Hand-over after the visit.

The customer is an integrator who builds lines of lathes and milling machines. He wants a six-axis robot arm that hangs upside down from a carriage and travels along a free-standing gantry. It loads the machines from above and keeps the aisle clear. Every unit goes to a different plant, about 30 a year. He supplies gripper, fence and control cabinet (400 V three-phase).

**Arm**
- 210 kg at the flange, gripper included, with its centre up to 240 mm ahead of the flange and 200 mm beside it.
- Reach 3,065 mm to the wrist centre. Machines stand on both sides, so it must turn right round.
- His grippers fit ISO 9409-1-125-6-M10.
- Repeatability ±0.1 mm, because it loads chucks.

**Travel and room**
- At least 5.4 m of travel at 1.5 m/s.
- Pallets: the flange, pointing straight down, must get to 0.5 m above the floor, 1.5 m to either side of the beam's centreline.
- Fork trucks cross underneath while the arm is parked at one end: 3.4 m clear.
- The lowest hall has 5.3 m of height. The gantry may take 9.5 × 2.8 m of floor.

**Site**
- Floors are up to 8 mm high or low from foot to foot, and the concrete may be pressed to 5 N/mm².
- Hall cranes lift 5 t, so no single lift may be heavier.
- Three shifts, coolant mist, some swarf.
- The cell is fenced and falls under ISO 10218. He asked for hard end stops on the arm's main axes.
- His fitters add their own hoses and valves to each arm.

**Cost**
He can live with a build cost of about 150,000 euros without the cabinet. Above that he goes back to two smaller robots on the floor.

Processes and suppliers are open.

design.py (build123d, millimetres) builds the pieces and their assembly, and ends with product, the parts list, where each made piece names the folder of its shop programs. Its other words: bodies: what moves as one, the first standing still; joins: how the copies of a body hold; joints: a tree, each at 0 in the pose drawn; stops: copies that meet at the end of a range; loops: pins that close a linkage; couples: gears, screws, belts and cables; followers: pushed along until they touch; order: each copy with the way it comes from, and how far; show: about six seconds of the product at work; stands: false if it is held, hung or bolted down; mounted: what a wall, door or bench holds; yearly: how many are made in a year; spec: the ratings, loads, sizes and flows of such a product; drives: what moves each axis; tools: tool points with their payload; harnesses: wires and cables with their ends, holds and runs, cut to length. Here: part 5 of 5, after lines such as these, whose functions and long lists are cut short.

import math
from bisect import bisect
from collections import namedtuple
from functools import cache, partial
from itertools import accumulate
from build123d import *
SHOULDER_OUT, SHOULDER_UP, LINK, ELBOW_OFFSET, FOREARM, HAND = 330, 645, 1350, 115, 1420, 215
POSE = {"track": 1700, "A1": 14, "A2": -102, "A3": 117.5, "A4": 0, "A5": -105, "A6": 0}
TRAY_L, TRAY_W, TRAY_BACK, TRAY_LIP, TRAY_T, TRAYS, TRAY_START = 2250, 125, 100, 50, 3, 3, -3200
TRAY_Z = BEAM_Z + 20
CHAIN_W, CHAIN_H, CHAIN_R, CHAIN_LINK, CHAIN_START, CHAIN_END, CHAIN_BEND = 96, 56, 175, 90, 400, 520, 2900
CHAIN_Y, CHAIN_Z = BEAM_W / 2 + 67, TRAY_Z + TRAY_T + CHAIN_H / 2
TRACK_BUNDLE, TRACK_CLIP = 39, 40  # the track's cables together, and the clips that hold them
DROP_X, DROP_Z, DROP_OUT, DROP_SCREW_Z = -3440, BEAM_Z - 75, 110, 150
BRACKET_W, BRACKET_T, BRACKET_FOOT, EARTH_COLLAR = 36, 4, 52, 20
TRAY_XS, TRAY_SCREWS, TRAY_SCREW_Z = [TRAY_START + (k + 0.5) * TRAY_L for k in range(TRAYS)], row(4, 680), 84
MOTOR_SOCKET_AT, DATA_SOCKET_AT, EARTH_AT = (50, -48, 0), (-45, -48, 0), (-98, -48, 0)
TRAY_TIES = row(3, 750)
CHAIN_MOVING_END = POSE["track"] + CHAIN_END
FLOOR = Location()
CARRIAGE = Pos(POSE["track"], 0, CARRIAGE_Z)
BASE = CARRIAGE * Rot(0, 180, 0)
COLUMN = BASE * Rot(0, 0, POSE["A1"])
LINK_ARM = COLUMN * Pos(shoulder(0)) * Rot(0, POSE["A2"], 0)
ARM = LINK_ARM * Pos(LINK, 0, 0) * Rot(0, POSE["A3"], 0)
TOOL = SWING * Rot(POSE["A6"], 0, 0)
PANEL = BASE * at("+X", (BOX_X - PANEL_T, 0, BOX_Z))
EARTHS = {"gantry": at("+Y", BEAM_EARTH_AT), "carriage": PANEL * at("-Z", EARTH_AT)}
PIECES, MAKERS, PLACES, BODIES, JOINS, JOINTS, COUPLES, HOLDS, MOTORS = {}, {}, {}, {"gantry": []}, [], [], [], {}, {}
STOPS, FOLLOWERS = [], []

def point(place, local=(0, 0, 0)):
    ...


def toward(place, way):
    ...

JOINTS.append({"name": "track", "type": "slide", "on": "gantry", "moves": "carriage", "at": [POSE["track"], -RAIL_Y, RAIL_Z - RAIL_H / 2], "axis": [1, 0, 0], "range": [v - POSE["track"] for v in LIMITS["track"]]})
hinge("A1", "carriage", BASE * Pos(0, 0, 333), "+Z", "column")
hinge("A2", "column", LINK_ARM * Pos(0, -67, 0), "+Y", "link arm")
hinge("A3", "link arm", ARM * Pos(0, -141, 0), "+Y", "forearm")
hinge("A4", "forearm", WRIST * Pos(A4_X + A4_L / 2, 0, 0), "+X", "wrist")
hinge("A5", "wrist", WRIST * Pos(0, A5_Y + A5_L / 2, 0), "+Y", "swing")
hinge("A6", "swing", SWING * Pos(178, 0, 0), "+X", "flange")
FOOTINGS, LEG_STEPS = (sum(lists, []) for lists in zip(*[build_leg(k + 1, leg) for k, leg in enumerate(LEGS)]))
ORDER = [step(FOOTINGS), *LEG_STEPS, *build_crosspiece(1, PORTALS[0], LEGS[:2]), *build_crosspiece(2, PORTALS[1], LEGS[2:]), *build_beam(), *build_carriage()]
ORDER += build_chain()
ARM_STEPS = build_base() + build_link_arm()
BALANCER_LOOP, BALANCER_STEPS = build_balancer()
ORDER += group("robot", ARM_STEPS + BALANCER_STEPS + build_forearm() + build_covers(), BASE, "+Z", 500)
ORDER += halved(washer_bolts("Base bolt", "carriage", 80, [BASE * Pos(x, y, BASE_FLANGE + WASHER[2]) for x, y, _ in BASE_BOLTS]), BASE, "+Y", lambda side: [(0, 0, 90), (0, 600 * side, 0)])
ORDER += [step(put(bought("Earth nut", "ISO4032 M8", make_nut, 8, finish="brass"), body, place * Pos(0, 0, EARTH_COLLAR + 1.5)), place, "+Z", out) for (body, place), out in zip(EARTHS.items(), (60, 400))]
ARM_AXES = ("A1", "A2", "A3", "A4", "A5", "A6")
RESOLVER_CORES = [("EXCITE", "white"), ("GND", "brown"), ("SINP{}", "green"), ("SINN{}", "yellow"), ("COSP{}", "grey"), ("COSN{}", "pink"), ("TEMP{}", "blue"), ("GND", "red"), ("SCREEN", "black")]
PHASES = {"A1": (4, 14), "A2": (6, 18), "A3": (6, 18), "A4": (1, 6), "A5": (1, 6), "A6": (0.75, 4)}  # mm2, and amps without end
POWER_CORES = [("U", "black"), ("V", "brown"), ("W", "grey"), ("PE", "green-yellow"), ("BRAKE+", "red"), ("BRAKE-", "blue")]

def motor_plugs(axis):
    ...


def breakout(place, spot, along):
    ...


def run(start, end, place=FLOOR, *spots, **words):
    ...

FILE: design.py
def arm_harness():
    ends = {"inlet": {"on": "Connector panel-1", "drawn": "Motor socket-1", "by": "heavy-duty 36", "at": point(PANEL * Pos(MOTOR_SOCKET_AT), (0, 0, 18)), "out": toward(PANEL, "+Z"), "row": toward(PANEL, "+X"), "amps": 40, "fitted_in_place": True}}
    holds = {name: HOLDS[name] for name in ("base", "lug", "deck", "rim", "mouth", "window", "elbow", "near", "far", "rear")}
    holds |= {"box": breakout(BASE, (-210, 0, 100), (1, 0, -0.3)), "shoulder": breakout(COLUMN, (0, 130, 775), (0, 1, -0.1)), "under": breakout(ARM, (325, 30, -42), "+Y"),
              "inside": breakout(ARM, (540, 0, 110), "+X"), "tail": breakout(ARM, (-185, 165, 70), "-Z")}
    runs = [run("inlet", "box", cover="braid"), run("box", "base", BASE, (-70, 0, 62), (-8, 0, 100), cover="braid"), run("base", "lug", COLUMN, (0, -5, 350), (0, -12, 550), cover="sleeve"),
            run("lug", "shoulder", COLUMN, (0, 10, 765), cover="sleeve"), run("lug", "deck", COLUMN, (-28, -70, 765), (-55, -115, 690), (-68, -112, 530), cover="sleeve"),
            run("deck", "rim", COLUMN, (-60, -265, 450), cover="sleeve"), run("rim", "mouth", COLUMN, (200, -296, 425), (350, -296, 500), (350, -292, 650), cover="sleeve"),
            run("mouth", "window", LINK_ARM, (640, -285, 0), cover="sleeve"), run("window", "elbow", LINK_ARM, (1200, -250, 5), (1295, -230, 0), cover="sleeve"),
            run("elbow", "near", ARM, (50, -410, 15), (205, -405, 95), (325, -225, 180), cover="sleeve"), run("near", "under", ARM, (345, -105, -12), cover="sleeve"), run("under", "far", ARM, (305, 128, 15), cover="sleeve"),
            run("far", "rear", ARM, (240, 152, 195), (80, 155, 185), cover="sleeve"), run("rear", "tail", ARM, (-155, 162, 140), cover="sleeve"),
            run("far", "inside", ARM, (330, 180, 190), (410, 215, 140), (440, 170, 90), (440, 100, 90), (465, 30, 100), cover="sleeve")]
    wires, cables = [], []
    for k, axis in enumerate(ARM_AXES):
        plugs, (section, amps) = motor_plugs(axis), PHASES[axis]
        ends |= plugs | {f"{axis} board": {"board": "Resolver board-1", "ref": f"J{k + 1}", "keyed": "by its label"}}
        runs.append(run("box", f"{axis} board"))
        for name, plug in plugs.items():
            y = point(ARM.inverse(), plug["at"])[1]
            way = {"A1": ("shoulder", COLUMN, (-30, 225, 755), (-100, 245, 735)), "A2": ("shoulder", COLUMN, (40, 280, 700)), "A3": ("under", ARM, (290, 230, -20)), "A6": ("inside", ARM)}
            start, *spots = way.get(axis, ("tail", ARM, (-188, 135, 5), (-190, y + 35, 0), (-186, y, 40)))
            runs.append(run(start, name, *spots, **{"cover": "sleeve"} if "power" in name else {}))
        for pin, (net, colour) in enumerate(POWER_CORES, 1):
            wires.append([f"{axis} {net}", f"inlet.{6 * k + pin}", f"{axis} power.{pin}", f"{0.5 if 'BRAKE' in net else section} mm2 {colour} flex", 1 if "BRAKE" in net else 0 if net == "PE" else amps])
        cables.append({"kind": "screened robot cable, four twisted pairs of 0.14 mm2 and a drain wire", "d": 5.4, "from": f"{axis} board", "to": f"{axis} resolver",
                       "cores": [[net.format(k + 1), str(pin), str(pin), colour, 0.05] for pin, (net, colour) in enumerate(RESOLVER_CORES, 1)]})
    return {"name": "Arm", "after": "Clip screw-%d" % len(PLACES["Clip screw"]), "ends": ends, "holds": holds, "runs": runs, "wires": wires, "cables": cables}


def data_lead():
    socket = PANEL * Pos(DATA_SOCKET_AT)
    ends = {"data socket": {"on": "Data socket-1", "by": "solder", "at": point(socket, (0, 0, 14)), "out": toward(PANEL, "+Z"), "row": toward(PANEL, "+X"), "pitch": 3.5}, "data board": {"board": "Resolver board-1", "ref": "J7"}}
    cores = (("+24V", "red", 0.5), ("GND", "black", 0.5), ("RS485_A", "green", 0.05), ("RS485_B", "yellow", 0.05))
    return {"name": "Data lead", "after": "Earth stud-2", "ends": ends, "holds": {}, "runs": [run("data socket", "data board", PANEL, (-90, -35, 45), (-105, 30, 50), cover="twisted")],
            "wires": [[net, f"data socket.{pin}", f"data board.{pin}", f"AWG24 {colour}", amps] for pin, (net, colour, amps) in enumerate(cores, 1)]}


def track_harness():
    ends = {"cabinet power": {"by": "open", "at": [DROP_X + 60, 1100, 20], "out": [0, -1, 0], "fitted_in_place": True}, "cabinet signal": {"by": "open", "at": [DROP_X + 140, 1100, 12], "out": [0, -1, 0], "fitted_in_place": True},
            "motor plug": {"on": "Motor socket-1", "by": "heavy-duty", "at": point(PANEL * Pos(MOTOR_SOCKET_AT), (0, 0, -29)), "out": toward(PANEL, "-Z"), "row": toward(PANEL, "+Y"), "exit": toward(PANEL, "+X"), "amps": 40},
            "data plug": {"on": "Data socket-1", "by": "M23 6", "at": point(PANEL * Pos(DATA_SOCKET_AT), (0, 0, -24)), "out": toward(PANEL, "-Z")},
            "beam earth": {"on": "Earth stud-1", "by": "ring M8", "at": point(EARTHS["gantry"], (0, 0, EARTH_COLLAR)), "out": [0, 0, -1], "row": [0, 1, 0]},
            "earth": {"on": "Earth stud-2", "by": "ring M8", "at": point(PANEL * Pos(EARTH_AT), (0, 0, -EARTH_COLLAR)), "out": toward(PANEL, "+Y"), "row": toward(PANEL, "-Z")}, **motor_plugs("track")}
    holds = {name: HOLDS[name] for name in ("drop", "driver", "carriage")}
    holds |= {"chain foot": {"by": "Energy chain fixed run-1", "at": [CHAIN_START + 10, CHAIN_Y, CHAIN_Z], "along": [1, 0, 0]},
              "chain head": {"by": "Energy chain moving run-1", "at": [CHAIN_MOVING_END + 10, CHAIN_Y, CHAIN_Z + 2 * CHAIN_R], "along": [1, 0, 0]}}
    ties = [(k + 1, x + u) for k, x in enumerate(TRAY_XS) for u in TRAY_TIES if x + u < CHAIN_START]
    holds |= {f"tie {k + 1}": {"tie": f"Cable tray-{tray}", "at": [x, CHAIN_Y, TRAY_Z + TRAY_T + TRACK_BUNDLE / 2], "along": [1, 0, 0]} for k, (tray, x) in enumerate(ties)}
    runs = [run("drop", "cabinet power", FLOOR, (DROP_X - 30, 600, 2000), (DROP_X + 20, 620, 400), (DROP_X + 60, 800, 90), cover="sleeve"),
            run("drop", "cabinet signal", FLOOR, (DROP_X + 50, 600, 2000), (DROP_X + 90, 620, 400), (DROP_X + 140, 800, 70), cover="sleeve"),
            run("drop", "beam earth"), run("drop", "tie 1", FLOOR, (DROP_X + 170, 575, 4010), cover="braid"), *[run(f"tie {k}", f"tie {k + 1}", cover="braid") for k in range(1, len(ties))], run(f"tie {len(ties)}", "chain foot", cover="braid"),
            run("chain foot", "chain head", FLOOR, *[(CHAIN_BEND, CHAIN_Y, CHAIN_Z + z) for z in (0, 2 * CHAIN_R)], chain=True), run("chain head", "driver", CARRIAGE, (470, 538, 525), (370, 590, 440), cover="sleeve"), run("driver", "carriage", CARRIAGE, (335, 630, 20), (390, 510, -90), cover="sleeve"),
            run("carriage", "motor plug"), run("carriage", "data plug", CARRIAGE, (560, 130, -70), (590, 10, -95)), run("carriage", "earth", CARRIAGE, (470, 120, -190), (440, -60, -200)),
            run("carriage", "track power", CARRIAGE, (520, 110, -260)), run("carriage", "track resolver", CARRIAGE, (500, 110, -270))]
    cables = [{"kind": "screened hybrid chain cable for three large motors and brakes", "d": 22, "from": "cabinet power", "to": "motor plug", "amps": 23},
              {"kind": "screened hybrid chain cable for three wrist motors and brakes", "d": 14, "from": "cabinet power", "to": "motor plug", "amps": 6},
              {"kind": "screened servo chain cable with brake pair", "d": 12, "from": "cabinet power", "to": "track power", "amps": 14},
              {"kind": "screened RS-485 chain cable with supply pair", "d": 8, "from": "cabinet signal", "to": "data plug", "amps": 0.5},
              {"kind": "screened resolver chain cable", "d": 7, "from": "cabinet signal", "to": "track resolver", "amps": 0.05}]
    wires = [["PE", f"cabinet power.{pin}", f"{end}.1", f"{section} mm2 green-yellow flex", 0] for pin, end, section in ((1, "earth", 16), (2, "beam earth", 10))]
    return {"name": "Track", "after": "Base bolt-8", "ends": ends, "holds": holds, "runs": runs, "wires": wires, "cables": cables}


HARNESSES = [arm_harness(), data_lead(), track_harness()]


def copies(name):
    piece = MAKERS[name]()
    return [place * piece for place in PLACES[name]]


if __name__ == "__main__":
    assembly = Compound(children=[
        *copies("Levelling pad"),  # Levelling pad
        *copies("Anchor stud"),  # Anchor stud
        *copies("Column"),  # Column
        *copies("Foot plate"),  # Foot plate
        *copies("Head plate"),  # Head plate
        *copies("Gusset"),  # Gusset
        *copies("Levelling screw"),  # Levelling screw
        *copies("Jack screw"),  # Jack screw
        *copies("Nut M24"),  # Nut M24
        *copies("Washer M24"),  # Washer M24
        *copies("Crosspiece"),  # Crosspiece
        *copies("Crosspiece cap"),  # Crosspiece cap
        *copies("Portal plate"),  # Portal plate
        *copies("Hanger plate"),  # Hanger plate
        *copies("Head bolt"),  # Head bolt
        *copies("Bottom flange"),  # Bottom flange
        *copies("Diaphragm"),  # Diaphragm
        *copies("Beam end"),  # Beam end
        *copies("Front web"),  # Front web
        *copies("Rear web"),  # Rear web
        *copies("Top flange"),  # Top flange
        *copies("Beam pad"),  # Beam pad
        *copies("Drive pad"),  # Drive pad
        *copies("Rail pad"),  # Rail pad
        *copies("Buffer block"),  # Buffer block
        *copies("Rail"),  # Rail
        *copies("Guide block"),  # Guide block
        *copies("Rail screw"),  # Rail screw
        *copies("Dowel 8x20"),  # Dowel 8x20
        *copies("Diamond pin 8x20"),  # Diamond pin 8x20
        *copies("Rack"),  # Rack
        *copies("Rack screw"),  # Rack screw
        *copies("Cable tray"),  # Cable tray
        *copies("Tray screw"),  # Tray screw
        *copies("Drop bracket"),  # Drop bracket
        *copies("Cable clip 40"),  # Cable clip 40
        *copies("Clip screw"),  # Clip screw
        *copies("Earth stud"),  # Earth stud
        *copies("Hanger bolt"),  # Hanger bolt
        *copies("Carriage plate"),  # Carriage plate
        *copies("Felt axle"),  # Felt axle
        *copies("Felt pinion"),  # Felt pinion
        *copies("Striker"),  # Striker
        *copies("Buffer"),  # Buffer
        *copies("Dowel 20x40"),  # Dowel 20x40
        *copies("Diamond pin 20x40"),  # Diamond pin 20x40
        *copies("Striker screw"),  # Striker screw
        *copies("Side plate"),  # Side plate
        *copies("Block screw"),  # Block screw
        *copies("Side plate screw"),  # Side plate screw
        *copies("Track gearbox case"),  # Track gearbox case
        *copies("Track gearbox output"),  # Track gearbox output
        *copies("Track gearbox sun"),  # Track gearbox sun
        *copies("Track pinion"),  # Track pinion
        *copies("Pinion retainer"),  # Pinion retainer
        *copies("Retainer screw"),  # Retainer screw
        *copies("Mesh screw"),  # Mesh screw
        *copies("Mesh nut"),  # Mesh nut
        *copies("Mesh block"),  # Mesh block
        *copies("Mesh block screw"),  # Mesh block screw
        *copies("Gearbox screw"),  # Gearbox screw
        *copies("Large motor stator"),  # Large motor stator
        *copies("Large motor rotor"),  # Large motor rotor
        *copies("Large motor brake"),  # Large motor brake
        *copies("Large motor resolver"),  # Large motor resolver
        *copies("O ring 125"),  # O ring 125
        *copies("Motor screw M12"),  # Motor screw M12
        *copies("Lubricator"),  # Lubricator
        *copies("Energy chain fixed run"),  # Energy chain fixed run
        *copies("Energy chain moving run"),  # Energy chain moving run
        *copies("Chain foot screw"),  # Chain foot screw
        *copies("Chain driver"),  # Chain driver
        *copies("Driver screw"),  # Driver screw
        *copies("Chain head screw"),  # Chain head screw
        *copies("Base bracket"),  # Base bracket
        *copies("Bracket screw"),  # Bracket screw
        *copies("Base"),  # Base
        *copies("Rotating column"),  # Rotating column
        *copies("A1 reducer case"),  # A1 reducer case
        *copies("A1 reducer carrier"),  # A1 reducer carrier
        *copies("A1 centre gear"),  # A1 centre gear
        *copies("Cable tube"),  # Cable tube
        *copies("Tube seal"),  # Tube seal
        *copies("A1 pinion"),  # A1 pinion
        *copies("Dowel 40x80"),  # Dowel 40x80
        *copies("Cable clip 28"),  # Cable clip 28
        *copies("Dowel 10x24"),  # Dowel 10x24
        *copies("Diamond pin 10x24"),  # Diamond pin 10x24
        *copies("A1 case screw"),  # A1 case screw
        *copies("Oil plug"),  # Oil plug
        *copies("A1 stop bracket"),  # A1 stop bracket
        *copies("A1 stop rod"),  # A1 stop rod
        *copies("A1 stop shoe"),  # A1 stop shoe
        *copies("A1 stop buffer"),  # A1 stop buffer
        *copies("A1 stop screw"),  # A1 stop screw
        *copies("Circlip 35"),  # Circlip 35
        *copies("O ring 390"),  # O ring 390
        *copies("A1 carrier screw"),  # A1 carrier screw
        *copies("Cable clip 24"),  # Cable clip 24
        *copies("Link arm"),  # Link arm
        *copies("A2 reducer case"),  # A2 reducer case
        *copies("A2 reducer carrier"),  # A2 reducer carrier
        *copies("A2 input gear"),  # A2 input gear
        *copies("O ring 344"),  # O ring 344
        *copies("A2 stop dog"),  # A2 stop dog
        *copies("Stop buffer"),  # Stop buffer
        *copies("A2 case screw"),  # A2 case screw
        *copies("A2 dog screw"),  # A2 dog screw
        *copies("Cable clip with nut"),  # Cable clip with nut
        *copies("Link clip screw"),  # Link clip screw
        *copies("O ring 230"),  # O ring 230
        *copies("A2 carrier screw"),  # A2 carrier screw
        *copies("Balancer cylinder"),  # Balancer cylinder
        *copies("Balancer rod"),  # Balancer rod
        *copies("Foot pin"),  # Foot pin
        *copies("Balancer pin"),  # Balancer pin
        *copies("Pin cap screw"),  # Pin cap screw
        *copies("Forearm"),  # Forearm
        *copies("A3 reducer case"),  # A3 reducer case
        *copies("A3 reducer carrier"),  # A3 reducer carrier
        *copies("A3 input gear"),  # A3 input gear
        *copies("O ring 276"),  # O ring 276
        *copies("A3 stop dog"),  # A3 stop dog
        *copies("A3 case screw"),  # A3 case screw
        *copies("A3 dog screw"),  # A3 dog screw
        *copies("Wrist housing"),  # Wrist housing
        *copies("Bearing plate"),  # Bearing plate
        *copies("Gear housing"),  # Gear housing
        *copies("A5 tube"),  # A5 tube
        *copies("A6 shaft"),  # A6 shaft
        *copies("Key 5x12"),  # Key 5x12
        *copies("Key 4x10"),  # Key 4x10
        *copies("A4 reducer case"),  # A4 reducer case
        *copies("A4 reducer carrier"),  # A4 reducer carrier
        *copies("A4 reducer input"),  # A4 reducer input
        *copies("A4 wheel"),  # A4 wheel
        *copies("A5 wheel"),  # A5 wheel
        *copies("Large mitre gear"),  # Large mitre gear
        *copies("Small mitre gear"),  # Small mitre gear
        *copies("Cross shaft"),  # Cross shaft
        *copies("Bearing 6001 inner"),  # Bearing 6001 inner
        *copies("Bearing 6001 outer"),  # Bearing 6001 outer
        *copies("Mitre spacer"),  # Mitre spacer
        *copies("Gear spacer"),  # Gear spacer
        *copies("Shaft seal 16"),  # Shaft seal 16
        *copies("Side gear"),  # Side gear
        *copies("Circlip 12"),  # Circlip 12
        *copies("Closing cap"),  # Closing cap
        *copies("Bearing 6801 inner"),  # Bearing 6801 inner
        *copies("Bearing 6801 outer"),  # Bearing 6801 outer
        *copies("Mitre shim"),  # Mitre shim
        *copies("Bearing 6005 inner"),  # Bearing 6005 inner
        *copies("Bearing 6005 outer"),  # Bearing 6005 outer
        *copies("Neck screw"),  # Neck screw
        *copies("A4 case screw"),  # A4 case screw
        *copies("Circlip 28"),  # Circlip 28
        *copies("Wrist oil plug"),  # Wrist oil plug
        *copies("A5 reducer case"),  # A5 reducer case
        *copies("A5 reducer carrier"),  # A5 reducer carrier
        *copies("A5 reducer input"),  # A5 reducer input
        *copies("A5 case screw"),  # A5 case screw
        *copies("Swing cheek"),  # Swing cheek
        *copies("Swing housing"),  # Swing housing
        *copies("Gear plate"),  # Gear plate
        *copies("Gear cover"),  # Gear cover
        *copies("Idler pin"),  # Idler pin
        *copies("Idler gear"),  # Idler gear
        *copies("Circlip 21"),  # Circlip 21
        *copies("Idler spacer"),  # Idler spacer
        *copies("Cheek screw"),  # Cheek screw
        *copies("Bearing 6809 inner"),  # Bearing 6809 inner
        *copies("Bearing 6809 outer"),  # Bearing 6809 outer
        *copies("Circlip 10"),  # Circlip 10
        *copies("Gear plate screw"),  # Gear plate screw
        *copies("Gear cover screw"),  # Gear cover screw
        *copies("A6 reducer case"),  # A6 reducer case
        *copies("A6 reducer carrier"),  # A6 reducer carrier
        *copies("A6 reducer input"),  # A6 reducer input
        *copies("A6 closing cap"),  # A6 closing cap
        *copies("Tool flange"),  # Tool flange
        *copies("A6 case screw"),  # A6 case screw
        *copies("Flange screw"),  # Flange screw
        *copies("Shaft seal 28"),  # Shaft seal 28
        *copies("A4 pinion shaft"),  # A4 pinion shaft
        *copies("Shaft tube"),  # Shaft tube
        *copies("Rear shaft end"),  # Rear shaft end
        *copies("Coupling sleeve"),  # Coupling sleeve
        *copies("Bearing 6003 inner"),  # Bearing 6003 inner
        *copies("Bearing 6003 outer"),  # Bearing 6003 outer
        *copies("Bearing spacer"),  # Bearing spacer
        *copies("Circlip 17"),  # Circlip 17
        *copies("Shaft seal 17"),  # Shaft seal 17
        *copies("Key 5x20"),  # Key 5x20
        *copies("Wrist motor stator"),  # Wrist motor stator
        *copies("Wrist motor rotor"),  # Wrist motor rotor
        *copies("Wrist motor brake"),  # Wrist motor brake
        *copies("Wrist motor resolver"),  # Wrist motor resolver
        *copies("Motor screw M8"),  # Motor screw M8
        *copies("A5 pinion shaft"),  # A5 pinion shaft
        *copies("A6 motor stator"),  # A6 motor stator
        *copies("A6 motor rotor"),  # A6 motor rotor
        *copies("A6 motor brake"),  # A6 motor brake
        *copies("A6 motor resolver"),  # A6 motor resolver
        *copies("Motor screw M6"),  # Motor screw M6
        *copies("Wrist screw"),  # Wrist screw
        *copies("Grommet"),  # Grommet
        *copies("Cable clip 18"),  # Cable clip 18
        *copies("Cable clip 16"),  # Cable clip 16
        *copies("A3 carrier screw"),  # A3 carrier screw
        *copies("Elbow bracket"),  # Elbow bracket
        *copies("Connector panel"),  # Connector panel
        *copies("Standoff"),  # Standoff
        *copies("Resolver board"),  # Resolver board
        *copies("Motor socket"),  # Motor socket
        *copies("Data socket"),  # Data socket
        *copies("Board screw"),  # Board screw
        *copies("Motor socket screw"),  # Motor socket screw
        *copies("Data socket screw"),  # Data socket screw
        *copies("Hatch cover"),  # Hatch cover
        *copies("Cover screw"),  # Cover screw
        *copies("Base bolt"),  # Base bolt
        *copies("Earth nut"),  # Earth nut
    ])

# Rated and peak output (N on the track, else N m), and speed. The payload's centre lies up to 240 ahead of the flange and 200 beside it.
# Weight and payload then ask up to 12290 of A2, of which the balancer takes 36 kN x 163 mm and leaves 6420;
# 5330 of A3, 1050 of A4 and A5 and 410 of A6. They tilt the A4 bearing with 2000, and with 4300 when A3 reaches full speed in 0.3 s.
RATINGS = {"track": (6900, 14000, 1500), "A1": (4900, 12250, 105), "A2": (7000, 17500, 101), "A3": (5800, 12250, 107), "A4": (1250, 2200, 136), "A5": (1150, 2200, 129), "A6": (500, 1230, 206)}
COUPLED = {"A5": {"with": "A4"}, "A6": {"with": "A5"}}  # the A6 motor turns with A4 as well

product = {
    "name": "Gantry-mounted inverted six-axis robot",
    "yearly": 30,
    # All gears of the arm run in oil, behind shaft seals. Cap screws are 12.9, set with thread locker; the joint faces of
    # the gear rooms have flange sealant; the castings' tooling holes are stopped with filler. None of these fluids is drawn
    "pieces": PIECES,
    "bodies": BODIES,
    # The gantry's welds are MAG fillets. Keys, dowels, standoffs, the grommet and the trunnion's bearing seat are drawn at nominal size,
    # and their tolerance class gives the grip
    "joins": JOINS,
    # The ranges are the controller's. The buffers of A1 to A3 lie just beyond them, and are renewed after a crash.
    "joints": JOINTS,
    "stops": STOPS,
    "followers": FOLLOWERS,
    "loops": [BALANCER_LOOP],
    # A couple names one drive. In truth the A5 tube turns by A4 - 59 A5 and the A6 shaft by A4 - A5 + 119 A6
    "couples": COUPLES,
    "drives": [{"joint": axis, "by": MOTORS[axis]["stator"] + MOTORS[axis]["rotor"], "rated": rated, "peak": peak, "speed": speed, "brake": True, **COUPLED.get(axis, {})} for axis, (rated, peak, speed) in RATINGS.items()],
    "tools": [{"on": "Tool flange-1", "at": point(TOOL, (HAND, 0, 0)), "payload_kg": 210}],
    "harnesses": HARNESSES,
    "order": ORDER,
    "stands": False,  # anchored inside a fenced cell; rack and pinions are 3.8 m up, out of reach
    "mounted": FOOTINGS,
    "spec": {"grams": 9_600_000},
    "show": [{"move": {"A1": -100, "A2": 12, "A3": -56, "A5": 44}, "seconds": 1.5},
             {"move": {"A2": 2, "A3": -12, "A5": 10, "A6": 90}, "seconds": 0.8},
             {"move": {"track": -3200, "A1": 76, "A4": 90, "A5": 50}, "seconds": 2.6},
             {"move": {"A2": 35, "A3": -75, "A4": 180, "A5": 80, "A6": -45}, "seconds": 1.2},
             {"move": dict.fromkeys(POSE, 0), "seconds": 2.6}],
}
